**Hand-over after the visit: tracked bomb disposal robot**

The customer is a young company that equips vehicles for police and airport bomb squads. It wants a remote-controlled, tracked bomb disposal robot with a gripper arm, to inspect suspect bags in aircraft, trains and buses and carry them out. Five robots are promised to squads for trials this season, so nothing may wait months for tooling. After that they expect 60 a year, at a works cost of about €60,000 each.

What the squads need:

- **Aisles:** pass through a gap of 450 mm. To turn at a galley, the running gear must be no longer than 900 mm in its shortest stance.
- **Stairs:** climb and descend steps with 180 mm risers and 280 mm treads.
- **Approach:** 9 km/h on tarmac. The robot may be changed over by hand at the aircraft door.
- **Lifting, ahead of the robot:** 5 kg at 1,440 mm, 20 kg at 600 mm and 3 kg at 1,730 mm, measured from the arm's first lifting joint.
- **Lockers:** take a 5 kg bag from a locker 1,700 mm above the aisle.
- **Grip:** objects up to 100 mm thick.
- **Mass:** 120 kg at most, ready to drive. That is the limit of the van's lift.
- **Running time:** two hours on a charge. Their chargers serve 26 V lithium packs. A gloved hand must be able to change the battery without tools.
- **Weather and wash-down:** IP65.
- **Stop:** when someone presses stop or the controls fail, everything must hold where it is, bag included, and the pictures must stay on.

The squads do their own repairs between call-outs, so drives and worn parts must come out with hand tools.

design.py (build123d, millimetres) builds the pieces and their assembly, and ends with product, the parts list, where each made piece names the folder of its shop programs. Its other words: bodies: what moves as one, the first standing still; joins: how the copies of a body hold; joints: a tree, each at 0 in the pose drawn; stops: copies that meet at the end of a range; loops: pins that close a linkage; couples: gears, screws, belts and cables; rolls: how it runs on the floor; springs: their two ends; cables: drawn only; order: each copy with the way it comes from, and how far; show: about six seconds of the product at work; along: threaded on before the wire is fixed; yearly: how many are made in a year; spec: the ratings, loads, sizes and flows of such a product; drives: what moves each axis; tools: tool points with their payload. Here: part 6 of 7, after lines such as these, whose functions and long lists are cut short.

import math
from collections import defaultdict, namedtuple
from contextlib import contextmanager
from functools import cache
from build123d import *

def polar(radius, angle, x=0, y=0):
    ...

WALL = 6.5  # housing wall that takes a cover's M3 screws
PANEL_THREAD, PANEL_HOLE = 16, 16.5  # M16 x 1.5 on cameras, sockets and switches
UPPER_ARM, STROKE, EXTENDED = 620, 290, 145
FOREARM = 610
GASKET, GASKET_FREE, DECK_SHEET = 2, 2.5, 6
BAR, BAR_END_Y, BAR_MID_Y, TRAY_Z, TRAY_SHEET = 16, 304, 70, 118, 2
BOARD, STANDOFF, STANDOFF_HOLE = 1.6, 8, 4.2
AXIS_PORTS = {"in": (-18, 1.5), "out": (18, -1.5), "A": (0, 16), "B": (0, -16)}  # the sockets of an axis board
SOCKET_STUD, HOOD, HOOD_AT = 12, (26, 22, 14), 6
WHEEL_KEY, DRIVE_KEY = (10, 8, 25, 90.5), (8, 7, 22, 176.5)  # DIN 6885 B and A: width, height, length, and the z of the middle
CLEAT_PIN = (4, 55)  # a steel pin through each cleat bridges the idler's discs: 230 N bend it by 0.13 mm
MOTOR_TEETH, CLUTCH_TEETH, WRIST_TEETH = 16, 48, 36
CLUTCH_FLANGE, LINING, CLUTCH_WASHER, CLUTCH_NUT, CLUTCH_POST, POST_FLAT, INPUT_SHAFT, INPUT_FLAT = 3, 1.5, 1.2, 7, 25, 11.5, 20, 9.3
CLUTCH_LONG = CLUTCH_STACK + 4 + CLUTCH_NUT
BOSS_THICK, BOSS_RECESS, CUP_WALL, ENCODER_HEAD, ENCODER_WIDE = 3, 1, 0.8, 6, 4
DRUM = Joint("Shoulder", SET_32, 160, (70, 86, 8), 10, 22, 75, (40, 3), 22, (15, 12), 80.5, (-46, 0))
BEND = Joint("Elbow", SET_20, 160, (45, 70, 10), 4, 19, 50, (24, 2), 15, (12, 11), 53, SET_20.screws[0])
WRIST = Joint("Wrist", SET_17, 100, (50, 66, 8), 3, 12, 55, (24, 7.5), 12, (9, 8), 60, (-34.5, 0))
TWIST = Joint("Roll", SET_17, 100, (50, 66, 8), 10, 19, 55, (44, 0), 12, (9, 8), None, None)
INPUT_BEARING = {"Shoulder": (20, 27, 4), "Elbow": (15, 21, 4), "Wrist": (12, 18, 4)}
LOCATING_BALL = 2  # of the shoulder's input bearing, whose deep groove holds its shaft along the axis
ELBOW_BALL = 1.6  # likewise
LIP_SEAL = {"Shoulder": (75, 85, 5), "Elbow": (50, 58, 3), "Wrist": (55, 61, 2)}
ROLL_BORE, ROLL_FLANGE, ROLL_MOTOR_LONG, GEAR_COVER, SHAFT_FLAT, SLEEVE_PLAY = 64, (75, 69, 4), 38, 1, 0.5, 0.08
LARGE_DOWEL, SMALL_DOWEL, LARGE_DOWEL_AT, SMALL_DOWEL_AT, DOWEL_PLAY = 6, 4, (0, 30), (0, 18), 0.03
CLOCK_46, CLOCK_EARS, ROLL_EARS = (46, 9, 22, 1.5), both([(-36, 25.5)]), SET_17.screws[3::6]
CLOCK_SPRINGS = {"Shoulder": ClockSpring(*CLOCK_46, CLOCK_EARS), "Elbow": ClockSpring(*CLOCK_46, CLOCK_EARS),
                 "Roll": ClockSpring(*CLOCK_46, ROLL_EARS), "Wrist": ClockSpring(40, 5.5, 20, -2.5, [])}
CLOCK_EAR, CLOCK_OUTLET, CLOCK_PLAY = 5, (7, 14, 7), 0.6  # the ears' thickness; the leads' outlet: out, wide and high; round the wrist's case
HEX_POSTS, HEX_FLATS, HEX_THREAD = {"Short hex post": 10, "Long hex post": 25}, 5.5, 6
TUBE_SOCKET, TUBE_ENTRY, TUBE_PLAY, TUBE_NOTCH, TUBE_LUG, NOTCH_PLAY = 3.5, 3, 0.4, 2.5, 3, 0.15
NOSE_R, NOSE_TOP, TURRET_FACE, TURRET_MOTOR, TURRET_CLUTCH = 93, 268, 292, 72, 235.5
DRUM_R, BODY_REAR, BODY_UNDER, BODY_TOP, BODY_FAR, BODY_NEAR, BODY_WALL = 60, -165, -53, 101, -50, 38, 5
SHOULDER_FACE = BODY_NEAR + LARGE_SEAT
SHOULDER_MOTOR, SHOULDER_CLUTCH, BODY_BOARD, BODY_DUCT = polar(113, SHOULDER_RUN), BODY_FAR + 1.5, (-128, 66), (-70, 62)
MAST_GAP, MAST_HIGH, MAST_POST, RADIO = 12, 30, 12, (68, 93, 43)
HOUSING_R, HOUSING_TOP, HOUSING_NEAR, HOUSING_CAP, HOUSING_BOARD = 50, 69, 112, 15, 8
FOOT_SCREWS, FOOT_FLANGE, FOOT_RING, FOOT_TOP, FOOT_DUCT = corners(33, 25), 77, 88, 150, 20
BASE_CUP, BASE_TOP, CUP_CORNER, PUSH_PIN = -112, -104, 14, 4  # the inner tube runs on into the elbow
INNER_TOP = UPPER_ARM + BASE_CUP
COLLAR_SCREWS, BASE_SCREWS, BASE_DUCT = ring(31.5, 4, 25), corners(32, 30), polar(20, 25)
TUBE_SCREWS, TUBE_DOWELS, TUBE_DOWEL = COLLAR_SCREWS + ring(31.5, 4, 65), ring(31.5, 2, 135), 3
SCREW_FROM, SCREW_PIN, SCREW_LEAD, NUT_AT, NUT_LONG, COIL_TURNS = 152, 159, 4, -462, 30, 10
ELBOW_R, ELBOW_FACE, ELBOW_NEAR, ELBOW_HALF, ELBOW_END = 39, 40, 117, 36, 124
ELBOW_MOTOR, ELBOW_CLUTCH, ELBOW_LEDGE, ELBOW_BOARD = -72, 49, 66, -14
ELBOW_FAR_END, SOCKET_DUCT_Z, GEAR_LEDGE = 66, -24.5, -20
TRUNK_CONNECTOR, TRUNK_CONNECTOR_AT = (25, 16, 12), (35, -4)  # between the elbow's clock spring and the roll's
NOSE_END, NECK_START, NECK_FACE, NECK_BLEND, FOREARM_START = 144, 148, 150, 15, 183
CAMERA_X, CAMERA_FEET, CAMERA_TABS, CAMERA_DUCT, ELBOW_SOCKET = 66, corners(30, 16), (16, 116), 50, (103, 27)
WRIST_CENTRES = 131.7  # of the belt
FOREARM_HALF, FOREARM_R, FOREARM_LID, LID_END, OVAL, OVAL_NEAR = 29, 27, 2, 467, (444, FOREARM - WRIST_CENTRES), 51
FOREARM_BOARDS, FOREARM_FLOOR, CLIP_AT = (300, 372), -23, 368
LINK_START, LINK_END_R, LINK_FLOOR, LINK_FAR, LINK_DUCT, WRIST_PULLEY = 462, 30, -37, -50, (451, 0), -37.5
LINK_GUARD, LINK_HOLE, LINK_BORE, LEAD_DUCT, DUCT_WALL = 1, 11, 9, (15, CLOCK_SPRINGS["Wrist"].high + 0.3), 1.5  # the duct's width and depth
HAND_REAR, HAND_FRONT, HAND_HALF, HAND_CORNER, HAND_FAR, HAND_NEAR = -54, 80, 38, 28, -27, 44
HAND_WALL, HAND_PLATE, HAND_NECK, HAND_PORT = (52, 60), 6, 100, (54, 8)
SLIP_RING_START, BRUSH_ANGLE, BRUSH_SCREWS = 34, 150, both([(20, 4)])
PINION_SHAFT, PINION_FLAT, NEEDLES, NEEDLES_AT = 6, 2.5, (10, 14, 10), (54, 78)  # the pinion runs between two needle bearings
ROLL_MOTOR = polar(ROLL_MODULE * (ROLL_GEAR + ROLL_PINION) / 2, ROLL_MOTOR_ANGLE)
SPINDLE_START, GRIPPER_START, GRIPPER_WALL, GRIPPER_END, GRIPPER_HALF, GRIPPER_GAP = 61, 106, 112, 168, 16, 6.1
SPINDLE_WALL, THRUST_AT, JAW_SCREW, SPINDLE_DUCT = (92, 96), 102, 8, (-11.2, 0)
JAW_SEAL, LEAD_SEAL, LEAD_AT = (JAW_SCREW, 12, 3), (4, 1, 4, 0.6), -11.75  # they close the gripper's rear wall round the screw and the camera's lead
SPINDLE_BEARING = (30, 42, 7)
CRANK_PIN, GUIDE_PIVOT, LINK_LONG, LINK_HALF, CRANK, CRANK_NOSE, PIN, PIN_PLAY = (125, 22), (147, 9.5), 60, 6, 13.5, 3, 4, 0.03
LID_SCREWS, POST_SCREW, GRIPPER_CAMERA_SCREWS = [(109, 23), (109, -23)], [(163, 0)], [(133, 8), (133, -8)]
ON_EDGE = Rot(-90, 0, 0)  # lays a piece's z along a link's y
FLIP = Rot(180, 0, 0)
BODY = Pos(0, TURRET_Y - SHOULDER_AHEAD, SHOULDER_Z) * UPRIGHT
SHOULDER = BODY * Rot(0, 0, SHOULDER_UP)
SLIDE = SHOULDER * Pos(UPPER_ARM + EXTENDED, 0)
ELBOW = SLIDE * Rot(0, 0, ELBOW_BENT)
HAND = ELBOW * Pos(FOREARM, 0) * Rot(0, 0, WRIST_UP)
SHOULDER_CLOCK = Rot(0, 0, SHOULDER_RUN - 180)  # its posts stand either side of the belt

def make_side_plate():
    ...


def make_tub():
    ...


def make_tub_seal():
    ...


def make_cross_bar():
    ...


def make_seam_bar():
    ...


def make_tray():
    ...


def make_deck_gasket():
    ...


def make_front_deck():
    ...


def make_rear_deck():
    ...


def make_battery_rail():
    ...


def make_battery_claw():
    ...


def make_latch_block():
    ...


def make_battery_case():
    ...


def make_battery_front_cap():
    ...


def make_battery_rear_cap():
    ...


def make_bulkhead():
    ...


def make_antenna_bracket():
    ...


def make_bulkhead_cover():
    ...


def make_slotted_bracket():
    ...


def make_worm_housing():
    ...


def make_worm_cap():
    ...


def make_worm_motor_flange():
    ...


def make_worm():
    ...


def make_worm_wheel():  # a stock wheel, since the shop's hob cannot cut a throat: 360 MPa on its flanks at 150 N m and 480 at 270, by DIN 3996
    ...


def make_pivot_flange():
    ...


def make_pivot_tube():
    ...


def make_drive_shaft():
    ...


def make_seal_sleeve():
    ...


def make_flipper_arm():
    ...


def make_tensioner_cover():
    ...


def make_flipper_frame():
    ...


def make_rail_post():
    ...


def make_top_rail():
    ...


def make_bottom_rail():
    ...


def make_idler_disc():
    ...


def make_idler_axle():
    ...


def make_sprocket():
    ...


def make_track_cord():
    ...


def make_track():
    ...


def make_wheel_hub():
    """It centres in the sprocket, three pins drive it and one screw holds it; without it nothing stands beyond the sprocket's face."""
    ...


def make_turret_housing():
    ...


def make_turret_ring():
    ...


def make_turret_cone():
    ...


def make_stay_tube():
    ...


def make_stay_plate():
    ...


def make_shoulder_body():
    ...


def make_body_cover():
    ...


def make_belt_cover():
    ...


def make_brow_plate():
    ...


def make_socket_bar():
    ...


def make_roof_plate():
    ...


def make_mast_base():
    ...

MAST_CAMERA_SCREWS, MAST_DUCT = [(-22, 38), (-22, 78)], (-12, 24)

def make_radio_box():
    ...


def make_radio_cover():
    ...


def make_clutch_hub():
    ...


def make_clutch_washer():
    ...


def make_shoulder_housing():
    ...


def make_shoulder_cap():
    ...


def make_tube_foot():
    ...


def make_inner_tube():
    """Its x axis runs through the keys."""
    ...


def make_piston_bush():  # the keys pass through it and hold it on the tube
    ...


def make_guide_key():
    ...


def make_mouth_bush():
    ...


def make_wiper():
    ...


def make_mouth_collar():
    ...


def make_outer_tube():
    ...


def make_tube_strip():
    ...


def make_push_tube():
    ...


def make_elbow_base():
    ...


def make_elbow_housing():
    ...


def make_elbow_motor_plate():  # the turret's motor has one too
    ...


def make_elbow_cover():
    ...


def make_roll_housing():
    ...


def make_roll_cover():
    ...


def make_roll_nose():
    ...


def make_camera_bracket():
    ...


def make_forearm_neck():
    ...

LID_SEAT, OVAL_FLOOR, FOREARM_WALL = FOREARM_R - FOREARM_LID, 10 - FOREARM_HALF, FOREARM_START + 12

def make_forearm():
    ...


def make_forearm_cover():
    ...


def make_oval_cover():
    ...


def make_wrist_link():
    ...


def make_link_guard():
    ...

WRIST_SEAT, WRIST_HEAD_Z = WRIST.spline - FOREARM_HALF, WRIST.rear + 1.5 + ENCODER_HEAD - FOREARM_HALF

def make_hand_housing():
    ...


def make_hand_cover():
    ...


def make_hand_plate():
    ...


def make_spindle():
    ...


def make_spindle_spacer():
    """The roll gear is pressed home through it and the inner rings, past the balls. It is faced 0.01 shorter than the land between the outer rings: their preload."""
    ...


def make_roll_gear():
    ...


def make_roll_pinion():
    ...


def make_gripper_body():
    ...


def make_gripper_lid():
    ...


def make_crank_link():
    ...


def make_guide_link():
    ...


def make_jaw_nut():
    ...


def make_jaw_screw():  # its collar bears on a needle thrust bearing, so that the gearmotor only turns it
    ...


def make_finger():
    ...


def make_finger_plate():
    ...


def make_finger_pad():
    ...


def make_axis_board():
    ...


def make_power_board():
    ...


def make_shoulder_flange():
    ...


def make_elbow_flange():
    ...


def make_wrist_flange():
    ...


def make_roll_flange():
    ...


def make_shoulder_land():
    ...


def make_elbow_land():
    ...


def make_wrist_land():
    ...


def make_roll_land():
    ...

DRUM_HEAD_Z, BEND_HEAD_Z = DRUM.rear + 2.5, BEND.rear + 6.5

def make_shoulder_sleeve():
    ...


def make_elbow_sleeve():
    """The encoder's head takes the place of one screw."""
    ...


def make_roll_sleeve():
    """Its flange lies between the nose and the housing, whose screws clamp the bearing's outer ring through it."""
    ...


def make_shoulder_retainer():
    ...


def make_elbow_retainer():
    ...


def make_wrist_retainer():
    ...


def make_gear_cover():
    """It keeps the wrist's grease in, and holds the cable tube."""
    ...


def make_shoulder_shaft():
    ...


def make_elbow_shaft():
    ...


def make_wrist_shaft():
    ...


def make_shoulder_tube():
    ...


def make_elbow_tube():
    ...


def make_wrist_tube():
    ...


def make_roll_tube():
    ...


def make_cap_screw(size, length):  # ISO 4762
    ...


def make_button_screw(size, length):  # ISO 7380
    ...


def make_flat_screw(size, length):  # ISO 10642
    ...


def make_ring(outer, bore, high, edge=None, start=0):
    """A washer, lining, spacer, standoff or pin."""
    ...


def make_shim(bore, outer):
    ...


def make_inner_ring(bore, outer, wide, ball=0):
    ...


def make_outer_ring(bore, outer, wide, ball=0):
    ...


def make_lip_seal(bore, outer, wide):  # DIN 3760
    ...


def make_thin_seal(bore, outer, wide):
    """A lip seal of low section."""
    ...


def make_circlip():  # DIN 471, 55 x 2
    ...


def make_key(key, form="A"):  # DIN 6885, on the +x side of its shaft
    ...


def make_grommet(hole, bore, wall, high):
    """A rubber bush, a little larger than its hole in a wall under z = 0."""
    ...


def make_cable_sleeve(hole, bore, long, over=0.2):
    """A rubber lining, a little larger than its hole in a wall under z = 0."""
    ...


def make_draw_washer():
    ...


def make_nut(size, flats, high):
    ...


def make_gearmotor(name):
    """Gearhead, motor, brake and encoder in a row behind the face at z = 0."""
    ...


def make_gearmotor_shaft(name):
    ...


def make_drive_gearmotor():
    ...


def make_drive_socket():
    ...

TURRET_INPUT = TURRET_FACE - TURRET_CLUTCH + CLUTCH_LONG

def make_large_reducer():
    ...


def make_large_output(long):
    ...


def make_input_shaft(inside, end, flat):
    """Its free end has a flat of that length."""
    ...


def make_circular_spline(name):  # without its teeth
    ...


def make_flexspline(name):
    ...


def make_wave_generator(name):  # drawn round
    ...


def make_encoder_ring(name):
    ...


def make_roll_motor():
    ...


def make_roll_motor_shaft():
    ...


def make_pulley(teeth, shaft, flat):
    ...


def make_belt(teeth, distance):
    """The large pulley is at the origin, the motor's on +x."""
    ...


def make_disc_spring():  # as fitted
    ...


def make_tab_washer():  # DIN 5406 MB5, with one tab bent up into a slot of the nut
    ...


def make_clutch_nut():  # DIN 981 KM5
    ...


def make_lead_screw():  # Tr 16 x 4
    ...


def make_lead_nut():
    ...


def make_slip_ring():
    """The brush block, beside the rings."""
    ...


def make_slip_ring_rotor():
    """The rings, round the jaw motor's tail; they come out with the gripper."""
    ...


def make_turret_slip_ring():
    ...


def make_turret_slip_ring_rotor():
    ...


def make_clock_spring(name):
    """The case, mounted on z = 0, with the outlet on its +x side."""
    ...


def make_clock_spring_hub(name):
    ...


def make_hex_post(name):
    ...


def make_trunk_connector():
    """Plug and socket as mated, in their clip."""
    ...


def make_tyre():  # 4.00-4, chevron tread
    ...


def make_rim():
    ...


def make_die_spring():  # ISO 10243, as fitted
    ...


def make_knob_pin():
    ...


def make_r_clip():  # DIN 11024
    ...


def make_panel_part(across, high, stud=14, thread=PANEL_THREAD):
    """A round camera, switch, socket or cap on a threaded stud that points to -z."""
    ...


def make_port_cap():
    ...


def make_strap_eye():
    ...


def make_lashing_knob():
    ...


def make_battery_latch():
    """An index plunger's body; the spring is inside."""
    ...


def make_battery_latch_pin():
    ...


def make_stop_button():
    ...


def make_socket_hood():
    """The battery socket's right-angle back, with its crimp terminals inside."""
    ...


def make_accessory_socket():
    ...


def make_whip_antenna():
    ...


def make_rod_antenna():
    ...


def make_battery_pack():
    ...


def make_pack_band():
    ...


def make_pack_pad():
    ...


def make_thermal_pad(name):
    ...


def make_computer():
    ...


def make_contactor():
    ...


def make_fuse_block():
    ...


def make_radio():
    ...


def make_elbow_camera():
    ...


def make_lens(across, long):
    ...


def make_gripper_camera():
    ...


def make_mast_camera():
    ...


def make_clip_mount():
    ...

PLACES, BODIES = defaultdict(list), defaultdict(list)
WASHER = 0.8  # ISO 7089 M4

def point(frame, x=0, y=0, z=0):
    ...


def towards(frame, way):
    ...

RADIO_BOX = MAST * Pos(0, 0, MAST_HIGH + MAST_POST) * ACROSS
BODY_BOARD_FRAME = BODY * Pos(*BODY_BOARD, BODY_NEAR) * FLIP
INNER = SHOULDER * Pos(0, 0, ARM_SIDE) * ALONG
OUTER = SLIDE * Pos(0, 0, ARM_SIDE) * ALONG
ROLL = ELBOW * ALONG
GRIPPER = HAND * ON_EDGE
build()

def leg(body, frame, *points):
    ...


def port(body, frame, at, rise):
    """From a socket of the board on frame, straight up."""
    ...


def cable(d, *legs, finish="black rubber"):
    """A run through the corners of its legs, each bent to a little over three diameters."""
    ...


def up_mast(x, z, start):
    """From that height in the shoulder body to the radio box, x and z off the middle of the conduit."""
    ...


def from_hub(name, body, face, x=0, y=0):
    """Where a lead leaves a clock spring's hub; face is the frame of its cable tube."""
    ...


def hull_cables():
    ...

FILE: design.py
def arm_cables():
    body = lambda name, rise: port("turret", BODY_BOARD_FRAME, AXIS_PORTS[name], rise)
    cap = lambda name, rise: port("upper arm", SHOULDER * Pos(HOUSING_BOARD, 0, HOUSING_NEAR + HOUSING_CAP) * FLIP, AXIS_PORTS[name], rise)
    cover = lambda name, rise: port("outer tube", SLIDE * Pos(ELBOW_BOARD, 0, ELBOW_NEAR + 3) * FLIP, AXIS_PORTS[name], rise)
    fore = lambda k, name, rise: port("forearm", ELBOW * Pos(FOREARM_BOARDS[k], -FOREARM_R) * ON_EDGE, AXIS_PORTS[name], rise)
    mx, my = SHOULDER_MOTOR
    (across, high, _, under), (out, wide, deep) = CLOCK_46, CLOCK_OUTLET
    outlet, back = (across + out) / 2, under + high  # of a clock spring: its outlet's middle from the axis, and its back
    yield cable(3.5, body("A", 22), leg("turret", BODY, (mx - 8.7, my + 23.4, 9.4)))  # shoulder motor
    yield cable(2, body("A", 60), leg("turret", BODY, (BODY_DUCT[0] - 3, BODY_DUCT[1] - 2, -28), (BODY_DUCT[0] - 3, BODY_DUCT[1] - 2, -66),
                                         (*DRUM.head, -66), (*DRUM.head, SHOULDER_FACE - DRUM_HEAD_Z - ENCODER_HEAD)))  # its output encoder
    yield cable(2.5, body("B", 28), up_mast(1.2, 1.3, 82))  # mast camera
    yield cable(2, leg("turret", RADIO_BOX, (-4, MAST_DUCT[1], 12), (*MAST_DUCT, 12), (*MAST_DUCT, 0)))
    x, y, z = BODY_DUCT[0] + 2, BODY_DUCT[1] + 2, BODY_FAR - HEX_POSTS["Long hex post"] - back + deep / 2
    yield cable(5, body("out", 20), leg("turret", BODY, (x, y, -25), (x, y, z)), leg("turret", BODY * SHOULDER_CLOCK, (-14, 28, z), (outlet, 28, z), (outlet, wide / 2, z)))  # trunk to the shoulder's clock spring
    yield cable(5, from_hub("Shoulder", "upper arm", SHOULDER * Pos(0, 0, SHOULDER_FACE)), leg("upper arm", SHOULDER, (0, 0, 75)), cap("in", 18)[::-1])
    yield cable(3, cap("A", 37), leg("upper arm", INNER, (-6, 0, 45), (-6, 0, FOOT_TOP - 86)))  # telescope motor
    trunk = cable(5, cap("out", 22), leg("upper arm", INNER, (FOOT_DUCT, 0, 52), (FOOT_DUCT, 0, FOOT_TOP + 4)))
    upper = cable(5, leg("outer tube", OUTER, (*BASE_DUCT, BASE_CUP - 4), (*BASE_DUCT, BASE_TOP + 3)), leg("outer tube", SLIDE, (-84, 29.5, 88), (-54, 29.5, 88), (-32, 0, 88)), cover("in", 22)[:1])
    start, end, winding = FOOT_TOP + 26, INNER_TOP + EXTENDED - 26, 360 * COIL_TURNS + 25 - 100
    for k in range(count := 4 * COIL_TURNS):  # the coiled part of the trunk, round the push tube
        angle, z = 50 + winding * k / (count - 1), start + (end - start) * k / (count - 1)
        way = Vector(*polar(FOOT_DUCT * math.radians(winding), angle + 90), end - start).normalized()
        trunk["through"].append(["upper arm" if 2 * k < count else "outer tube", point(INNER, *polar(FOOT_DUCT, angle), z), towards(INNER, way)])
    yield {**trunk, "through": trunk["through"] + upper["through"]}
    yield cable(3, cover("A", 18), leg("outer tube", SLIDE, (ELBOW_MOTOR + 23.2, -9.4, 92.4)))  # elbow motor
    top = ELBOW_LEDGE + HEX_POSTS["Short hex post"] + back
    z = top - deep / 2
    yield cable(5, cover("out", 20.4), leg("outer tube", SLIDE, (-30, 5, 90), (-30, -29, 86), (9, -27, z), (22, -18, z), (outlet, -wide / 2, z)))  # trunk to the elbow's clock spring; the loop lets the cover lift
    for d, name, by, y in ((2.8, "B", (10, 22), 4.5), (2, "B", (10, 14), 1), (1.5, "A", (10, -14), -2), (1.5, "A", (10, -20), -5)):  # roll motor, camera, socket and encoder, likewise
        yield cable(d, cover(name, 14.4), leg("outer tube", SLIDE, (*by, 96), (outlet, y, 96), (outlet, y, top)))

    def through_elbow(x, y, z):
        """From the clock spring down the elbow's tube at x, y, to the depth z in the roll housing."""
        return from_hub("Elbow", "elbow", ELBOW * Pos(0, 0, ELBOW_FACE), x, y) + leg("elbow", ELBOW, (x, y, z))

    (x, y), half, tail = TRUNK_CONNECTOR_AT, TRUNK_CONNECTOR[0] / 2, NECK_FACE - TWIST.ledge - ROLL_MOTOR_LONG
    yield cable(5, through_elbow(0, 0, -outlet), leg("elbow", ELBOW, (x - half, y, -outlet)))  # trunk
    yield cable(5, leg("elbow", ELBOW, (x + half, y, -outlet), (tail - back, y, -outlet)))
    yield cable(5, from_hub("Roll", "forearm", ROLL * Pos(0, 0, NECK_FACE)), leg("forearm", ELBOW, (170, 0, 0)), fore(0, "in", 17.4)[::-1])
    yield cable(2.8, through_elbow(-2.3, -3.3, -25), leg("elbow", ELBOW, (14, -15, -25), (tail, -13.5, -23.5)))  # roll motor
    yield cable(2, through_elbow(1.7, 3.6, -23), leg("elbow", ELBOW, (CAMERA_DUCT, 12, -23), (CAMERA_DUCT, 12, 0), (CAMERA_DUCT, ELBOW_R + 6, 0)))  # elbow camera
    yield cable(1.5, through_elbow(-2.3, 3.3, SOCKET_DUCT_Z), leg("elbow", ELBOW, (40, ELBOW_SOCKET[1], SOCKET_DUCT_Z), (*ELBOW_SOCKET, SOCKET_DUCT_Z), (*ELBOW_SOCKET, 5 - ELBOW_HALF)))
    yield cable(1.5, through_elbow(-4, 0, -30), leg("elbow", ELBOW, (8, 14, -30), (*BEND.head, -30), (*BEND.head, ELBOW_FACE - BEND_HEAD_Z)))  # the elbow's output encoder
    yield cable(5, fore(0, "out", 22), fore(1, "in", 22)[::-1])
    yield cable(3, fore(0, "A", 32), leg("forearm", ELBOW, (415, 8, 10), (OVAL[1] - 15, 0, 14)))  # wrist motor

    def through_wrist(d, start, in_link, in_hand, top, *onward):
        """A lead from a forearm board along the cover's duct to the clock spring, and its twin from there up the wrist's tube to the height top in the hand.
        in_link: its x and y off the bore's axis, and its depth in the duct."""
        (dx, y, deep), x = in_link, LINK_DUCT[0]
        low, unit = LINK_FAR - LINK_GUARD - deep, CLOCK_SPRINGS["Wrist"]
        yield cable(d, start, leg("forearm", ELBOW, (415, y, -6), (x + dx, y, -6), (x + dx, y, low), (FOREARM - unit.across / 2 - out, y, low)))
        yield cable(d, leg("hand", HAND, (*in_hand, LINK_FAR - LINK_GUARD - unit.mouth - TUBE_SOCKET), (*in_hand, top), *onward))

    # Round leads of FEP cores: 8 to the roll motor, 9 and a coaxial one to the slip ring, 3 to the encoder and 2 to the port
    yield from through_wrist(2.8, fore(1, "A", 24), (0, 1.7, 3), (-1.7, -0.5), 20, (-10, -16, 22), (-34, -16, 28), (-34, *ROLL_MOTOR), (-20, *ROLL_MOTOR))
    yield from through_wrist(3, fore(1, "B", 24), (0, -1.6, 3), (1.6, -0.6), 20.5, (8, -19, 20.5), (24, -19, 18), (SLIP_RING_START, -19, 14))
    yield from through_wrist(1.5, fore(0, "B", 24), (-2.7, 0, 4.4), (0, -2.9), 16, (-4, -14, 16), (-22, -14, 17), (WRIST.head[0], 0, 17), (*WRIST.head, WRIST_HEAD_Z))
    yield from through_wrist(1.5, fore(1, "A", 20), (2.7, 0, 1.4), (0, 2.4), 13.3, (14, 1, 13.3), (14, 24, 13.3), (34, 26, 12), (HAND_PORT[0], 21, HAND_PORT[1]), (HAND_PORT[0], HAND_HALF - 5, HAND_PORT[1]))
    thin = "grey plastic"
    rotor = SPINDLE_START + 6
    for y in (-11.8, 11.8):  # jaw motor and its encoder
        yield cable(1, leg("gripper", GRIPPER, (rotor, y, 0), (rotor + 6, y, 0), (rotor + 12, 0.9 * y, 0)), finish=thin)
    yield cable(1, leg("gripper", GRIPPER, (rotor, 0, LEAD_AT), (GRIPPER_WALL + 4, 0, LEAD_AT), (GRIPPER_WALL + 4, 0, -22), (GRIPPER_CAMERA_SCREWS[0][0] - 10, 0, -22)), finish=thin)  # gripper camera


# Rails
#   Battery, 26 V, 80 A: lithium pack with the main fuse, plug and socket, two cores of 10 mm2 to the contactor and on to three fuse blocks.
#   Motor rail, 26 V, 80 A, behind the contactor: through 25 A and 2 x 2.5 mm2 to each track drive (10 A, 20 A peak); through 40 A and
#     2 x 6 mm2 to the power board. That fuses it at 15 A for each pair of flippers (1.5 mm2 a pole), and at 10 A for the turret and for
#     the arm trunk (1 mm2 a pole). Behind the contactor, each pair of cores is drawn as one cable
#   Key rail, 26 V, from ahead of the contactor through 5 A at the feed fuse block and 0.75 mm2: the key switch, the coil and three converters.
#   Logic rail, 12 V, 3 A: computer, driving cameras and radio, 1.8 A in all. No socket hangs on it.
#   Trunk rail, 12 V, 5 A: the arm's cameras and the axis boards' logic, 1 A, and the arm's two sockets, each behind a resettable fuse of 1.1 A
#     on its board. Each axis board makes 5 V and 3.3 V for its encoders and controller, from this rail or the motor rail.
#   Accessory rail, 12 V, 3 A, with its own current limit: the bulkhead's socket, 2 A.
# Stop circuit: the contactor's coil hangs on the stop button's contacts and on the computer's watchdog. When it drops, all
#   motors lose their rail, the spring brakes close, the lead screws lock, and video stays on.
# Drives: each socket A or B of an axis board carries one bridge (4 A steadily, 10 A peak), one brake output and the encoder inputs.
#   Track drives: own drivers, brakes and encoders; power from the fuse blocks, CAN and enable from the computer.
#   Flipper motors, brakes and encoders: hull boards 1 (front) and 2 (rear), A right and B left, down through the tray.
#   Turret motor, brake and encoder: hull board 3, A; its output encoder: B.
#   Shoulder motor, brake, encoder and output encoder: the board in the shoulder body, A. Mast camera: B, whose encoder pins are its serial line.
#   Telescope motor and encoder: the board in the shoulder cap, A.
#   Elbow motor, brake, encoder, output encoder and the arm socket: the board in the elbow cover, A. Roll motor, brake, encoder, output
#     encoder and the elbow camera: B.
#   Wrist motor, brake and encoder: first forearm board, A; its output encoder: B.
#   Gripper roll motor, brake, encoder and the hand's port: second forearm board, A. Jaw motor, encoder and gripper camera: B, over the slip
#     ring, whose index segment homes the gripper's roll.
# CAN: each board has a crystal. 120 ohm end the bus on the power board and, by its solder jumper, on the second forearm board.
# The trunk (motor rail, trunk rail, CAN pair and video pair) runs from board to board through the hollow joints, coiled in the telescope.
# Joints: every lead ends on each side of the turret's slip ring, whose coaxial way takes the aerial lead, and of the clock springs at shoulder, elbow,
#   forearm roll and wrist. Their leads pass the tubes with their contacts crimped on, which then click into their keyed plugs. Of the plugs that
#   join lead to lead, only the trunk's is drawn
CABLES = [*hull_cables(), *arm_cables()]

if __name__ == "__main__":
    assembly = Compound(children=[
        *[place * make_side_plate() for place in PLACES["Side plate"]],  # Side plate
        *[place * make_tub_seal() for place in PLACES["Tub seal"]],  # Tub seal
        *[place * make_worm_housing() for place in PLACES["Worm housing"]],  # Worm housing
        *[place * make_inner_ring(55, 80, 13) for place in PLACES["Pivot bearing inner ring"]],  # Pivot bearing inner ring
        *[place * make_outer_ring(55, 80, 13) for place in PLACES["Pivot bearing outer ring"]],  # Pivot bearing outer ring
        *[place * make_worm_wheel() for place in PLACES["Worm wheel"]],  # Worm wheel
        *[place * make_worm() for place in PLACES["Worm"]],  # Worm
        *[place * make_inner_ring(17, 35, 10) for place in PLACES["Worm bearing inner ring"]],  # Worm bearing inner ring
        *[place * make_outer_ring(17, 35, 10) for place in PLACES["Worm bearing outer ring"]],  # Worm bearing outer ring
        *[place * make_worm_cap() for place in PLACES["Worm cap"]],  # Worm cap
        *[place * make_cap_screw(3, 12) for place in PLACES["Cap screw M3x12"]],  # Cap screw M3x12
        *[place * make_worm_motor_flange() for place in PLACES["Worm motor flange"]],  # Worm motor flange
        *[place * make_gearmotor("Worm gearmotor") for place in PLACES["Worm gearmotor"]],  # Worm gearmotor
        *[place * make_gearmotor_shaft("Worm gearmotor") for place in PLACES["Worm gearmotor shaft"]],  # Worm gearmotor shaft
        *[place * make_cap_screw(4, 12) for place in PLACES["Cap screw M4x12"]],  # Cap screw M4x12
        *[place * make_cap_screw(3, 10) for place in PLACES["Cap screw M3x10"]],  # Cap screw M3x10
        *[place * make_pivot_flange() for place in PLACES["Pivot flange"]],  # Pivot flange
        *[place * make_lip_seal(60, 75, 7) for place in PLACES["Pivot seal"]],  # Pivot seal
        *[place * make_pivot_tube() for place in PLACES["Pivot tube"]],  # Pivot tube
        *[place * make_key(WHEEL_KEY, "B") for place in PLACES["Worm wheel key"]],  # Worm wheel key
        *[place * make_cap_screw(6, 30) for place in PLACES["Cap screw M6x30"]],  # Cap screw M6x30
        *[place * make_circlip() for place in PLACES["Circlip"]],  # Circlip
        *[place * make_drive_gearmotor() for place in PLACES["Drive gearmotor"]],  # Drive gearmotor
        *[place * make_drive_socket() for place in PLACES["Drive gearmotor socket"]],  # Drive gearmotor socket
        *[place * make_cap_screw(5, 12) for place in PLACES["Cap screw M5x12"]],  # Cap screw M5x12
        *[place * make_drive_shaft() for place in PLACES["Drive shaft"]],  # Drive shaft
        *[place * make_inner_ring(25, 42, 9) for place in PLACES["Shaft bearing inner ring"]],  # Shaft bearing inner ring
        *[place * make_outer_ring(25, 42, 9) for place in PLACES["Shaft bearing outer ring"]],  # Shaft bearing outer ring
        *[place * make_tub() for place in PLACES["Tub"]],  # Tub
        *[place * make_panel_part(32, 20) for place in PLACES["Hull camera"]],  # Hull camera
        *[place * make_nut(PANEL_THREAD, 24, 8) for place in PLACES["Panel nut"]],  # Panel nut
        *[place * make_cross_bar() for place in PLACES["Cross bar"]],  # Cross bar
        *[place * make_cap_screw(6, 16) for place in PLACES["Cap screw M6x16"]],  # Cap screw M6x16
        *[place * make_tray() for place in PLACES["Tray"]],  # Tray
        *[place * make_computer() for place in PLACES["Computer"]],  # Computer
        *[place * make_button_screw(4, 8) for place in PLACES["Button screw M4x8"]],  # Button screw M4x8
        *[place * make_contactor() for place in PLACES["Contactor"]],  # Contactor
        *[place * make_fuse_block() for place in PLACES["Fuse block"]],  # Fuse block
        *[place * make_button_screw(3, 8) for place in PLACES["Button screw M3x8"]],  # Button screw M3x8
        *[place * make_fuse_block() for place in PLACES["Feed fuse block"]],  # Feed fuse block
        *[place * make_grommet(22, 19, TRAY_SHEET + 1.5, 1.5) for place in PLACES["Tray grommet"]],  # Tray grommet
        *[place * make_ring(STANDOFF_HOLE, 3, STANDOFF) for place in PLACES["Standoff"]],  # Standoff
        *[place * make_thermal_pad("Thick thermal pad") for place in PLACES["Thick thermal pad"]],  # Thick thermal pad
        *[place * make_thermal_pad("Medium thermal pad") for place in PLACES["Medium thermal pad"]],  # Medium thermal pad
        *[place * make_thermal_pad("Thin thermal pad") for place in PLACES["Thin thermal pad"]],  # Thin thermal pad
        *[place * make_axis_board() for place in PLACES["Axis board"]],  # Axis board
        *[place * make_button_screw(3, 6) for place in PLACES["Button screw M3x6"]],  # Button screw M3x6
        *[place * make_button_screw(4, 10) for place in PLACES["Button screw M4x10"]],  # Button screw M4x10
        *[place * make_power_board() for place in PLACES["Power board"]],  # Power board
        *[place * make_seam_bar() for place in PLACES["Seam bar"]],  # Seam bar
        *[place * make_deck_gasket() for place in PLACES["Deck gasket"]],  # Deck gasket
        *[place * make_front_deck() for place in PLACES["Front deck"]],  # Front deck
        *[place * make_grommet(18, 14, DECK_SHEET, 1.5) for place in PLACES["Deck grommet"]],  # Deck grommet
        *[place * make_turret_housing() for place in PLACES["Turret housing"]],  # Turret housing
        *[place * make_turret_ring() for place in PLACES["Turret ring"]],  # Turret ring
        *[place * make_cap_screw(6, 25) for place in PLACES["Cap screw M6x25"]],  # Cap screw M6x25
        *[place * make_large_reducer() for place in PLACES["Turret reducer"]],  # Turret reducer
        *[place * make_large_output(TURRET_INPUT) for place in PLACES["Turret reducer output"]],  # Turret reducer output
        *[place * make_input_shaft(-12.5, -TURRET_INPUT, CLUTCH_LONG) for place in PLACES["Turret reducer input"]],  # Turret reducer input
        *[place * make_ring(LARGE_DOWEL, 0, 16, 0.5) for place in PLACES["Large dowel"]],  # Large dowel
        *[place * make_clutch_hub() for place in PLACES["Clutch hub"]],  # Clutch hub
        *[place * make_ring(42, CLUTCH_POST + 0.1, LINING) for place in PLACES["Clutch lining"]],  # Clutch lining
        *[place * make_pulley(CLUTCH_TEETH, CLUTCH_POST, CLUTCH_POST) for place in PLACES["Clutch pulley"]],  # Clutch pulley
        *[place * make_clutch_washer() for place in PLACES["Clutch washer"]],  # Clutch washer
        *[place * make_disc_spring() for place in PLACES["Disc spring"]],  # Disc spring
        *[place * make_tab_washer() for place in PLACES["Tab washer"]],  # Tab washer
        *[place * make_clutch_nut() for place in PLACES["Clutch nut"]],  # Clutch nut
        *[place * make_elbow_motor_plate() for place in PLACES["Turret motor plate"]],  # Turret motor plate
        *[place * make_gearmotor("Arm gearmotor") for place in PLACES["Arm gearmotor"]],  # Arm gearmotor
        *[place * make_gearmotor_shaft("Arm gearmotor") for place in PLACES["Arm gearmotor shaft"]],  # Arm gearmotor shaft
        *[place * make_flat_screw(4, 10) for place in PLACES["Flat screw M4x10"]],  # Flat screw M4x10
        *[place * make_pulley(MOTOR_TEETH, 8, 3) for place in PLACES["Motor pulley"]],  # Motor pulley
        *[place * make_belt(CLUTCH_TEETH, TURRET_MOTOR) for place in PLACES["Turret belt"]],  # Turret belt
        *[place * make_ring(9, 4.3, WASHER) for place in PLACES["Slot washer"]],  # Slot washer
        *[place * make_bulkhead() for place in PLACES["Bulkhead"]],  # Bulkhead
        *[place * make_panel_part(22, 24) for place in PLACES["Main switch"]],  # Main switch
        *[place * make_stop_button() for place in PLACES["Stop button"]],  # Stop button
        *[place * make_panel_part(24, 6, SOCKET_STUD) for place in PLACES["Battery socket"]],  # Battery socket
        *[place * make_panel_part(20, 9, 6) for place in PLACES["Breather"]],  # Breather
        *[place * make_lashing_knob() for place in PLACES["Lashing knob"]],  # Lashing knob
        *[place * make_socket_hood() for place in PLACES["Socket hood"]],  # Socket hood
        *[place * make_bulkhead_cover() for place in PLACES["Bulkhead cover"]],  # Bulkhead cover
        *[place * make_accessory_socket() for place in PLACES["Accessory socket"]],  # Accessory socket
        *[place * make_rear_deck() for place in PLACES["Rear deck"]],  # Rear deck
        *[place * make_button_screw(4, 16) for place in PLACES["Button screw M4x16"]],  # Button screw M4x16
        *[place * make_battery_rail() for place in PLACES["Battery rail"]],  # Battery rail
        *[place * make_cap_screw(5, 16) for place in PLACES["Cap screw M5x16"]],  # Cap screw M5x16
        *[place * make_battery_claw() for place in PLACES["Battery claw"]],  # Battery claw
        *[place * make_cap_screw(4, 16) for place in PLACES["Cap screw M4x16"]],  # Cap screw M4x16
        *[place * make_latch_block() for place in PLACES["Latch block"]],  # Latch block
        *[place * make_cap_screw(4, 20) for place in PLACES["Cap screw M4x20"]],  # Cap screw M4x20
        *[place * make_whip_antenna() for place in PLACES["Whip antenna"]],  # Whip antenna
        *[place * make_battery_case() for place in PLACES["Battery case"]],  # Battery case
        *[place * make_strap_eye() for place in PLACES["Strap eye"]],  # Strap eye
        *[place * make_battery_pack() for place in PLACES["Battery pack"]],  # Battery pack
        *[place * make_pack_band() for place in PLACES["Pack band"]],  # Pack band
        *[place * make_pack_pad() for place in PLACES["Pack pad"]],  # Pack pad
        *[place * make_battery_rear_cap() for place in PLACES["Battery rear cap"]],  # Battery rear cap
        *[place * make_battery_front_cap() for place in PLACES["Battery front cap"]],  # Battery front cap
        *[place * make_panel_part(24, 6, 8) for place in PLACES["Battery plug"]],  # Battery plug
        *[place * make_battery_latch() for place in PLACES["Battery latch"]],  # Battery latch
        *[place * make_battery_latch_pin() for place in PLACES["Battery latch pin"]],  # Battery latch pin
        *[place * make_slotted_bracket() for place in PLACES["Slotted bracket"]],  # Slotted bracket
        *[place * make_antenna_bracket() for place in PLACES["Antenna bracket"]],  # Antenna bracket
        *[place * make_cap_screw(4, 14) for place in PLACES["Cap screw M4x14"]],  # Cap screw M4x14
        *[place * make_grommet(5, 2, 6, 1) for place in PLACES["Aerial grommet"]],  # Aerial grommet
        *[place * make_rod_antenna() for place in PLACES["Rod antenna"]],  # Rod antenna
        *[place * make_flipper_arm() for place in PLACES["Flipper arm"]],  # Flipper arm
        *[place * make_lip_seal(30, 40, 7) for place in PLACES["Shaft seal"]],  # Shaft seal
        *[place * make_cap_screw(6, 12) for place in PLACES["Cap screw M6x12"]],  # Cap screw M6x12
        *[place * make_seal_sleeve() for place in PLACES["Seal sleeve"]],  # Seal sleeve
        *[place * make_flipper_frame() for place in PLACES["Flipper frame"]],  # Flipper frame
        *[place * make_die_spring() for place in PLACES["Die spring"]],  # Die spring
        *[place * make_inner_ring(12, 28, 8) for place in PLACES["Idler bearing inner ring"]],  # Idler bearing inner ring
        *[place * make_outer_ring(12, 28, 8) for place in PLACES["Idler bearing outer ring"]],  # Idler bearing outer ring
        *[place * make_idler_axle() for place in PLACES["Idler axle"]],  # Idler axle
        *[place * make_bottom_rail() for place in PLACES["Bottom rail"]],  # Bottom rail
        *[place * make_top_rail() for place in PLACES["Top rail"]],  # Top rail
        *[place * make_rail_post() for place in PLACES["Rail post"]],  # Rail post
        *[place * make_knob_pin() for place in PLACES["Knob pin"]],  # Knob pin
        *[place * make_r_clip() for place in PLACES["R-clip"]],  # R-clip
        *[place * make_idler_disc() for place in PLACES["Idler disc"]],  # Idler disc
        *[place * make_button_screw(5, 12) for place in PLACES["Button screw M5x12"]],  # Button screw M5x12
        *[place * make_draw_washer() for place in PLACES["Draw washer"]],  # Draw washer
        *[place * make_cap_screw(6, 120) for place in PLACES["Cap screw M6x120"]],  # Cap screw M6x120
        *[place * make_tensioner_cover() for place in PLACES["Tensioner cover"]],  # Tensioner cover
        *[place * make_button_screw(4, 12) for place in PLACES["Button screw M4x12"]],  # Button screw M4x12
        *[place * make_nut(6, 10, 5.2) for place in PLACES["Draw nut"]],  # Draw nut
        *[place * make_key(DRIVE_KEY) for place in PLACES["Drive key"]],  # Drive key
        *[place * make_sprocket() for place in PLACES["Sprocket"]],  # Sprocket
        *[place * make_tab_washer() for place in PLACES["Sprocket tab washer"]],  # Sprocket tab washer
        *[place * make_clutch_nut() for place in PLACES["Sprocket nut"]],  # Sprocket nut
        *[place * make_track() for place in PLACES["Track"]],  # Track
        *[place * make_track_cord() for place in PLACES["Track cord"]],  # Track cord
        *[place * make_ring(CLEAT_PIN[0], 0, CLEAT_PIN[1] / 2, 0.4, -CLEAT_PIN[1] / 2) for place in PLACES["Track pin"]],  # Track pin
        *[place * make_wheel_hub() for place in PLACES["Wheel hub"]],  # Wheel hub
        *[place * make_tyre() for place in PLACES["Tyre"]],  # Tyre
        *[place * make_rim() for place in PLACES["Rim"]],  # Rim
        *[place * make_cap_screw(5, 14) for place in PLACES["Cap screw M5x14"]],  # Cap screw M5x14
        *[place * make_ring(35, 10.5, 3) for place in PLACES["Hub washer"]],  # Hub washer
        *[place * make_cap_screw(10, 30) for place in PLACES["Cap screw M10x30"]],  # Cap screw M10x30
        *[place * make_turret_cone() for place in PLACES["Turret cone"]],  # Turret cone
        *[place * make_turret_slip_ring() for place in PLACES["Turret slip ring"]],  # Turret slip ring

        *[place * make_turret_slip_ring_rotor() for place in PLACES["Turret slip ring rotor"]],  # Turret slip ring rotor
        *[place * make_cap_screw(6, 22) for place in PLACES["Cap screw M6x22"]],  # Cap screw M6x22
        *[place * make_hex_post("Short hex post") for place in PLACES["Short hex post"]],  # Short hex post
        *[place * make_stay_plate() for place in PLACES["Stay plate"]],  # Stay plate
        *[place * make_stay_tube() for place in PLACES["Stay tube"]],  # Stay tube
        *[place * make_shoulder_body() for place in PLACES["Shoulder body"]],  # Shoulder body
        *[place * make_cap_screw(6, 20) for place in PLACES["Cap screw M6x20"]],  # Cap screw M6x20
        *[place * make_inner_ring(*INPUT_BEARING["Shoulder"], LOCATING_BALL) for place in PLACES["Shoulder shaft bearing inner ring"]],  # Shoulder shaft bearing inner ring
        *[place * make_outer_ring(*INPUT_BEARING["Shoulder"], LOCATING_BALL) for place in PLACES["Shoulder shaft bearing outer ring"]],  # Shoulder shaft bearing outer ring
        *[place * make_shoulder_sleeve() for place in PLACES["Shoulder sleeve"]],  # Shoulder sleeve
        *[place * make_ring(ENCODER_HEAD, 0, ENCODER_HEAD, 0.3) for place in PLACES["Encoder head"]],  # Encoder head
        *[place * make_shoulder_flange() for place in PLACES["Shoulder flange"]],  # Shoulder flange
        *[place * make_encoder_ring("Shoulder") for place in PLACES["Shoulder encoder ring"]],  # Shoulder encoder ring
        *[place * make_inner_ring(*DRUM.bearing) for place in PLACES["Shoulder bearing inner ring"]],  # Shoulder bearing inner ring
        *[place * make_outer_ring(*DRUM.bearing) for place in PLACES["Shoulder bearing outer ring"]],  # Shoulder bearing outer ring
        *[place * make_shim(*DRUM.inner_shim) for place in PLACES["Shim 70x75"]],  # Shim 70x75
        *[place * make_shim(*DRUM.outer_shim) for place in PLACES["Shim 82x86"]],  # Shim 82x86
        *[place * make_shoulder_land() for place in PLACES["Shoulder land"]],  # Shoulder land
        *[place * make_shoulder_tube() for place in PLACES["Shoulder tube"]],  # Shoulder tube
        *[place * make_flexspline("Shoulder") for place in PLACES["Shoulder flexspline"]],  # Shoulder flexspline
        *[place * make_cap_screw(6, 14) for place in PLACES["Cap screw M6x14"]],  # Cap screw M6x14
        *[place * make_shoulder_shaft() for place in PLACES["Shoulder shaft"]],  # Shoulder shaft
        *[place * make_wave_generator("Shoulder") for place in PLACES["Shoulder wave generator"]],  # Shoulder wave generator
        *[place * make_circular_spline("Shoulder") for place in PLACES["Shoulder circular spline"]],  # Shoulder circular spline
        *[place * make_shoulder_retainer() for place in PLACES["Shoulder retainer"]],  # Shoulder retainer
        *[place * make_thin_seal(*LIP_SEAL["Shoulder"]) for place in PLACES["Shoulder lip seal"]],  # Shoulder lip seal
        *[place * make_cap_screw(5, 70) for place in PLACES["Cap screw M5x70"]],  # Cap screw M5x70
        *[place * make_belt(CLUTCH_TEETH, math.hypot(*SHOULDER_MOTOR)) for place in PLACES["Shoulder belt"]],  # Shoulder belt
        *[place * make_hex_post("Long hex post") for place in PLACES["Long hex post"]],  # Long hex post
        *[place * make_clock_spring("Shoulder") for place in PLACES["Shoulder clock spring"]],  # Shoulder clock spring
        *[place * make_clock_spring_hub("Shoulder") for place in PLACES["Shoulder clock spring hub"]],  # Shoulder clock spring hub
        *[place * make_belt_cover() for place in PLACES["Belt cover"]],  # Belt cover
        *[place * make_cap_screw(3, 20) for place in PLACES["Cap screw M3x20"]],  # Cap screw M3x20
        *[place * make_body_cover() for place in PLACES["Body cover"]],  # Body cover
        *[place * make_brow_plate() for place in PLACES["Brow plate"]],  # Brow plate
        *[place * make_socket_bar() for place in PLACES["Socket bar"]],  # Socket bar
        *[place * make_cap_screw(4, 10) for place in PLACES["Cap screw M4x10"]],  # Cap screw M4x10
        *[place * make_radio_box() for place in PLACES["Radio box"]],  # Radio box
        *[place * make_grommet(8, 6.5, WALL, 1) for place in PLACES["Radio grommet"]],  # Radio grommet
        *[place * make_mast_camera() for place in PLACES["Mast camera"]],  # Mast camera
        *[place * make_radio() for place in PLACES["Radio"]],  # Radio
        *[place * make_radio_cover() for place in PLACES["Radio cover"]],  # Radio cover
        *[place * make_mast_base() for place in PLACES["Mast base"]],  # Mast base
        *[place * make_cap_screw(4, 25) for place in PLACES["Cap screw M4x25"]],  # Cap screw M4x25
        *[place * make_ring(8, 4.3, MAST_GAP) for place in PLACES["Mast spacer"]],  # Mast spacer
        *[place * make_roof_plate() for place in PLACES["Roof plate"]],  # Roof plate
        *[place * make_grommet(12, 9, 4, MAST_GAP + MAST_HIGH - 5.5) for place in PLACES["Mast conduit"]],  # Mast conduit
        *[place * make_flat_screw(4, 25) for place in PLACES["Flat screw M4x25"]],  # Flat screw M4x25
        *[place * make_shoulder_housing() for place in PLACES["Shoulder housing"]],  # Shoulder housing
        *[place * make_shoulder_cap() for place in PLACES["Shoulder cap"]],  # Shoulder cap
        *[place * make_tube_foot() for place in PLACES["Tube foot"]],  # Tube foot
        *[place * make_gearmotor("Telescope gearmotor") for place in PLACES["Telescope gearmotor"]],  # Telescope gearmotor
        *[place * make_gearmotor_shaft("Telescope gearmotor") for place in PLACES["Telescope gearmotor shaft"]],  # Telescope gearmotor shaft
        *[place * make_flat_screw(3, 10) for place in PLACES["Flat screw M3x10"]],  # Flat screw M3x10
        *[place * make_lead_screw() for place in PLACES["Lead screw"]],  # Lead screw
        *[place * make_lead_nut() for place in PLACES["Lead nut"]],  # Lead nut
        *[place * make_ring(3, 0, 12, 0.3) for place in PLACES["Cross pin"]],  # Cross pin
        *[place * make_ring(22, 6.6, 2) for place in PLACES["Stop washer"]],  # Stop washer
        *[place * make_button_screw(6, 12) for place in PLACES["Button screw M6x12"]],  # Button screw M6x12
        *[place * make_push_tube() for place in PLACES["Push tube"]],  # Push tube
        *[place * make_button_screw(3, 5) for place in PLACES["Button screw M3x5"]],  # Button screw M3x5
        *[place * make_inner_tube() for place in PLACES["Inner tube"]],  # Inner tube
        *[place * make_flat_screw(5, 10) for place in PLACES["Flat screw M5x10"]],  # Flat screw M5x10
        *[place * make_mouth_collar() for place in PLACES["Mouth collar"]],  # Mouth collar
        *[place * make_wiper() for place in PLACES["Wiper"]],  # Wiper
        *[place * make_mouth_bush() for place in PLACES["Mouth bush"]],  # Mouth bush
        *[place * make_piston_bush() for place in PLACES["Piston bush"]],  # Piston bush
        *[place * make_guide_key() for place in PLACES["Guide key"]],  # Guide key
        *[place * make_outer_tube() for place in PLACES["Outer tube"]],  # Outer tube
        *[place * make_ring(TUBE_DOWEL, 0, 12, 0.3) for place in PLACES["Tube dowel"]],  # Tube dowel
        *[place * make_tube_strip() for place in PLACES["Tube strip"]],  # Tube strip
        *[place * make_button_screw(2.5, 6) for place in PLACES["Button screw M2.5x6"]],  # Button screw M2.5x6
        *[place * make_button_screw(3, 16) for place in PLACES["Button screw M3x16"]],  # Button screw M3x16
        *[place * make_elbow_base() for place in PLACES["Elbow base"]],  # Elbow base
        *[place * make_cable_sleeve(8, 6.5, BASE_TOP - BASE_CUP) for place in PLACES["Trunk sleeve"]],  # Trunk sleeve
        *[place * make_cap_screw(3, 30) for place in PLACES["Cap screw M3x30"]],  # Cap screw M3x30
        *[place * make_ring(PUSH_PIN, 0, 60, 0.4) for place in PLACES["Push pin"]],  # Push pin
        *[place * make_elbow_housing() for place in PLACES["Elbow housing"]],  # Elbow housing
        *[place * make_roll_housing() for place in PLACES["Roll housing"]],  # Roll housing
        *[place * make_elbow_tube() for place in PLACES["Elbow tube"]],  # Elbow tube
        *[place * make_inner_ring(*INPUT_BEARING["Elbow"], ELBOW_BALL) for place in PLACES["Elbow shaft bearing inner ring"]],  # Elbow shaft bearing inner ring
        *[place * make_outer_ring(*INPUT_BEARING["Elbow"], ELBOW_BALL) for place in PLACES["Elbow shaft bearing outer ring"]],  # Elbow shaft bearing outer ring
        *[place * make_circular_spline("Elbow") for place in PLACES["Elbow circular spline"]],  # Elbow circular spline
        *[place * make_elbow_sleeve() for place in PLACES["Elbow sleeve"]],  # Elbow sleeve
        *[place * make_cap_screw(3, 35) for place in PLACES["Cap screw M3x35"]],  # Cap screw M3x35
        *[place * make_elbow_flange() for place in PLACES["Elbow flange"]],  # Elbow flange
        *[place * make_encoder_ring("Elbow") for place in PLACES["Elbow encoder ring"]],  # Elbow encoder ring
        *[place * make_inner_ring(*BEND.bearing) for place in PLACES["Elbow bearing inner ring"]],  # Elbow bearing inner ring
        *[place * make_outer_ring(*BEND.bearing) for place in PLACES["Elbow bearing outer ring"]],  # Elbow bearing outer ring
        *[place * make_shim(*BEND.inner_shim) for place in PLACES["Shim 45x50"]],  # Shim 45x50
        *[place * make_shim(*BEND.outer_shim) for place in PLACES["Shim 66x70"]],  # Shim 66x70
        *[place * make_elbow_land() for place in PLACES["Elbow land"]],  # Elbow land
        *[place * make_flexspline("Elbow") for place in PLACES["Elbow flexspline"]],  # Elbow flexspline
        *[place * make_elbow_shaft() for place in PLACES["Elbow shaft"]],  # Elbow shaft
        *[place * make_wave_generator("Elbow") for place in PLACES["Elbow wave generator"]],  # Elbow wave generator
        *[place * make_elbow_retainer() for place in PLACES["Elbow retainer"]],  # Elbow retainer
        *[place * make_thin_seal(*LIP_SEAL["Elbow"]) for place in PLACES["Elbow lip seal"]],  # Elbow lip seal
        *[place * make_cap_screw(2, 8) for place in PLACES["Cap screw M2x8"]],  # Cap screw M2x8
        *[place * make_ring(SMALL_DOWEL, 0, 12, 0.4) for place in PLACES["Small dowel"]],  # Small dowel
        *[place * make_roll_cover() for place in PLACES["Roll cover"]],  # Roll cover
        *[place * make_panel_part(18, 10, 5, 10) for place in PLACES["Arm socket"]],  # Arm socket
        *[place * make_cap_screw(5, 10) for place in PLACES["Cap screw M5x10"]],  # Cap screw M5x10
        *[place * make_elbow_motor_plate() for place in PLACES["Elbow motor plate"]],  # Elbow motor plate
        *[place * make_gearmotor("Elbow motor") for place in PLACES["Elbow motor"]],  # Elbow motor
        *[place * make_gearmotor_shaft("Elbow motor") for place in PLACES["Elbow motor shaft"]],  # Elbow motor shaft
        *[place * make_belt(CLUTCH_TEETH, -ELBOW_MOTOR) for place in PLACES["Elbow belt"]],  # Elbow belt
        *[place * make_clock_spring("Elbow") for place in PLACES["Elbow clock spring"]],  # Elbow clock spring
        *[place * make_clock_spring_hub("Elbow") for place in PLACES["Elbow clock spring hub"]],  # Elbow clock spring hub
        *[place * make_elbow_cover() for place in PLACES["Elbow cover"]],  # Elbow cover
        *[place * make_roll_flange() for place in PLACES["Roll flange"]],  # Roll flange
        *[place * make_inner_ring(*TWIST.bearing) for place in PLACES["Roll bearing inner ring"]],  # Roll bearing inner ring
        *[place * make_outer_ring(*TWIST.bearing) for place in PLACES["Roll bearing outer ring"]],  # Roll bearing outer ring
        *[place * make_shim(*TWIST.inner_shim) for place in PLACES["Shim 50x55"]],  # Shim 50x55
        *[place * make_shim(*TWIST.outer_shim) for place in PLACES["Shim 62x66"]],  # Shim 62x66
        *[place * make_roll_land() for place in PLACES["Roll land"]],  # Roll land
        *[place * make_roll_tube() for place in PLACES["Roll tube"]],  # Roll tube
        *[place * make_roll_nose() for place in PLACES["Roll nose"]],  # Roll nose
        *[place * make_roll_sleeve() for place in PLACES["Roll sleeve"]],  # Roll sleeve
        *[place * make_flexspline("Roll") for place in PLACES["Roll flexspline"]],  # Roll flexspline
        *[place * make_circular_spline("Roll") for place in PLACES["Roll circular spline"]],  # Roll circular spline
        *[place * make_roll_motor() for place in PLACES["Roll motor"]],  # Roll motor
        *[place * make_roll_motor_shaft() for place in PLACES["Roll motor shaft"]],  # Roll motor shaft
        *[place * make_wave_generator("Roll") for place in PLACES["Roll wave generator"]],  # Roll wave generator
        *[place * make_cap_screw(3, 50) for place in PLACES["Cap screw M3x50"]],  # Cap screw M3x50
        *[place * make_clock_spring("Roll") for place in PLACES["Roll clock spring"]],  # Roll clock spring
        *[place * make_clock_spring_hub("Roll") for place in PLACES["Roll clock spring hub"]],  # Roll clock spring hub
        *[place * make_cap_screw(3, 55) for place in PLACES["Cap screw M3x55"]],  # Cap screw M3x55
        *[place * make_cap_screw(3, 16) for place in PLACES["Cap screw M3x16"]],  # Cap screw M3x16
        *[place * make_trunk_connector() for place in PLACES["Trunk connector"]],  # Trunk connector
        *[place * make_camera_bracket() for place in PLACES["Camera bracket"]],  # Camera bracket
        *[place * make_cable_sleeve(6.5, 4, 6) for place in PLACES["Camera sleeve"]],  # Camera sleeve
        *[place * make_elbow_camera() for place in PLACES["Elbow camera"]],  # Elbow camera
        *[place * make_lens(30, 6) for place in PLACES["Elbow camera lens"]],  # Elbow camera lens
        *[place * make_flat_screw(4, 12) for place in PLACES["Flat screw M4x12"]],  # Flat screw M4x12
        *[place * make_ring(66, TWIST.land - 1, NECK_START - NOSE_END) for place in PLACES["Roll seal"]],  # Roll seal
        *[place * make_forearm_neck() for place in PLACES["Forearm neck"]],  # Forearm neck
        *[place * make_forearm() for place in PLACES["Forearm"]],  # Forearm
        *[place * make_cap_screw(5, 55) for place in PLACES["Cap screw M5x55"]],  # Cap screw M5x55
        *[place * make_cable_sleeve(20, 12, 9) for place in PLACES["Forearm sleeve"]],  # Forearm sleeve
        *[place * make_gearmotor("Wrist gearmotor") for place in PLACES["Wrist gearmotor"]],  # Wrist gearmotor
        *[place * make_gearmotor_shaft("Wrist gearmotor") for place in PLACES["Wrist gearmotor shaft"]],  # Wrist gearmotor shaft
        *[place * make_oval_cover() for place in PLACES["Oval cover"]],  # Oval cover
        *[place * make_forearm_cover() for place in PLACES["Forearm cover"]],  # Forearm cover
        *[place * make_clip_mount() for place in PLACES["Clip mount"]],  # Clip mount
        *[place * make_wrist_link() for place in PLACES["Wrist link"]],  # Wrist link
        *[place * make_cable_sleeve(LINK_HOLE, LINK_BORE, OVAL_FLOOR - LINK_FLOOR) for place in PLACES["Link sleeve"]],  # Link sleeve
        *[place * make_hand_housing() for place in PLACES["Hand housing"]],  # Hand housing
        *[place * make_wrist_flange() for place in PLACES["Wrist flange"]],  # Wrist flange
        *[place * make_encoder_ring("Wrist") for place in PLACES["Wrist encoder ring"]],  # Wrist encoder ring
        *[place * make_inner_ring(*WRIST.bearing) for place in PLACES["Wrist bearing inner ring"]],  # Wrist bearing inner ring
        *[place * make_outer_ring(*WRIST.bearing) for place in PLACES["Wrist bearing outer ring"]],  # Wrist bearing outer ring
        *[place * make_wrist_land() for place in PLACES["Wrist land"]],  # Wrist land
        *[place * make_inner_ring(*INPUT_BEARING["Wrist"]) for place in PLACES["Wrist shaft bearing inner ring"]],  # Wrist shaft bearing inner ring
        *[place * make_outer_ring(*INPUT_BEARING["Wrist"]) for place in PLACES["Wrist shaft bearing outer ring"]],  # Wrist shaft bearing outer ring
        *[place * make_wrist_shaft() for place in PLACES["Wrist shaft"]],  # Wrist shaft
        *[place * make_flexspline("Wrist") for place in PLACES["Wrist flexspline"]],  # Wrist flexspline
        *[place * make_cap_screw(4, 8) for place in PLACES["Cap screw M4x8"]],  # Cap screw M4x8
        *[place * make_wave_generator("Wrist") for place in PLACES["Wrist wave generator"]],  # Wrist wave generator
        *[place * make_wrist_retainer() for place in PLACES["Wrist retainer"]],  # Wrist retainer
        *[place * make_thin_seal(*LIP_SEAL["Wrist"]) for place in PLACES["Wrist lip seal"]],  # Wrist lip seal
        *[place * make_flat_screw(2, 6) for place in PLACES["Flat screw M2x6"]],  # Flat screw M2x6
        *[place * make_circular_spline("Wrist") for place in PLACES["Wrist circular spline"]],  # Wrist circular spline
        *[place * make_gear_cover() for place in PLACES["Gear cover"]],  # Gear cover
        *[place * make_wrist_tube() for place in PLACES["Wrist tube"]],  # Wrist tube
        *[place * make_gearmotor("Roll gearmotor") for place in PLACES["Roll gearmotor"]],  # Roll gearmotor
        *[place * make_gearmotor_shaft("Roll gearmotor") for place in PLACES["Roll gearmotor shaft"]],  # Roll gearmotor shaft
        *[place * make_cap_screw(2.5, 8) for place in PLACES["Cap screw M2.5x8"]],  # Cap screw M2.5x8
        *[place * make_ring(NEEDLES[1], NEEDLES[0] + 0.04, NEEDLES[2]) for place in PLACES["Pinion bearing"]],  # Pinion bearing
        *[place * make_roll_pinion() for place in PLACES["Roll pinion"]],  # Roll pinion
        *[place * make_slip_ring() for place in PLACES["Slip ring"]],  # Slip ring
        *[place * make_cap_screw(2.5, 10) for place in PLACES["Cap screw M2.5x10"]],  # Cap screw M2.5x10
        *[place * make_hand_plate() for place in PLACES["Hand plate"]],  # Hand plate
        *[place * make_inner_ring(*SPINDLE_BEARING) for place in PLACES["Spindle bearing inner ring"]],  # Spindle bearing inner ring
        *[place * make_outer_ring(*SPINDLE_BEARING) for place in PLACES["Spindle bearing outer ring"]],  # Spindle bearing outer ring
        *[place * make_spindle_spacer() for place in PLACES["Spindle spacer"]],  # Spindle spacer
        *[place * make_gripper_body() for place in PLACES["Gripper body"]],  # Gripper body
        *[place * make_thin_seal(*JAW_SEAL) for place in PLACES["Jaw seal"]],  # Jaw seal
        *[place * make_cable_sleeve(*LEAD_SEAL) for place in PLACES["Lead seal"]],  # Lead seal
        *[place * make_spindle() for place in PLACES["Spindle"]],  # Spindle
        *[place * make_gearmotor("Jaw gearmotor") for place in PLACES["Jaw gearmotor"]],  # Jaw gearmotor
        *[place * make_gearmotor_shaft("Jaw gearmotor") for place in PLACES["Jaw gearmotor shaft"]],  # Jaw gearmotor shaft
        *[place * make_jaw_screw() for place in PLACES["Jaw screw"]],  # Jaw screw
        *[place * make_ring(21, JAW_SCREW + 0.04, 1) for place in PLACES["Thrust washer"]],  # Thrust washer
        *[place * make_ring(21, JAW_SCREW + 0.1, GRIPPER_START - THRUST_AT, start=1) for place in PLACES["Thrust bearing"]],  # Thrust bearing
        *[place * make_flat_screw(2.5, 10) for place in PLACES["Flat screw M2.5x10"]],  # Flat screw M2.5x10
        *[place * make_jaw_nut() for place in PLACES["Jaw nut"]],  # Jaw nut
        *[place * make_ring(PIN, 0, 24, 0.4) for place in PLACES["Link pin"]],  # Link pin
        *[place * make_finger() for place in PLACES["Finger"]],  # Finger
        *[place * make_finger_pad() for place in PLACES["Finger pad"]],  # Finger pad
        *[place * make_crank_link() for place in PLACES["Crank link"]],  # Crank link
        *[place * make_guide_link() for place in PLACES["Guide link"]],  # Guide link
        *[place * make_ring(PIN, 0, 22, 0.4) for place in PLACES["Finger pin"]],  # Finger pin
        *[place * make_finger_plate() for place in PLACES["Finger plate"]],  # Finger plate
        *[place * make_button_screw(2.5, 5) for place in PLACES["Button screw M2.5x5"]],  # Button screw M2.5x5
        *[place * make_gripper_lid() for place in PLACES["Gripper lid"]],  # Gripper lid
        *[place * make_gripper_camera() for place in PLACES["Gripper camera"]],  # Gripper camera
        *[place * make_lens(21, 16) for place in PLACES["Gripper camera lens"]],  # Gripper camera lens
        *[place * make_cap_screw(3, 8) for place in PLACES["Cap screw M3x8"]],  # Cap screw M3x8
        *[place * make_button_screw(3, 12) for place in PLACES["Button screw M3x12"]],  # Button screw M3x12
        *[place * make_button_screw(3, 25) for place in PLACES["Button screw M3x25"]],  # Button screw M3x25
        *[place * make_roll_gear() for place in PLACES["Roll gear"]],  # Roll gear
        *[place * make_slip_ring_rotor() for place in PLACES["Slip ring rotor"]],  # Slip ring rotor
        *[place * make_hand_cover() for place in PLACES["Hand cover"]],  # Hand cover
        *[place * make_port_cap() for place in PLACES["Port cap"]],  # Port cap
        *[place * make_pulley(WRIST_TEETH, WRIST.shaft, WRIST.shaft / 2 - SHAFT_FLAT) for place in PLACES["Wrist pulley"]],  # Wrist pulley
        *[place * make_belt(WRIST_TEETH, WRIST_CENTRES) for place in PLACES["Wrist belt"]],  # Wrist belt
        *[place * make_link_guard() for place in PLACES["Link guard"]],  # Link guard
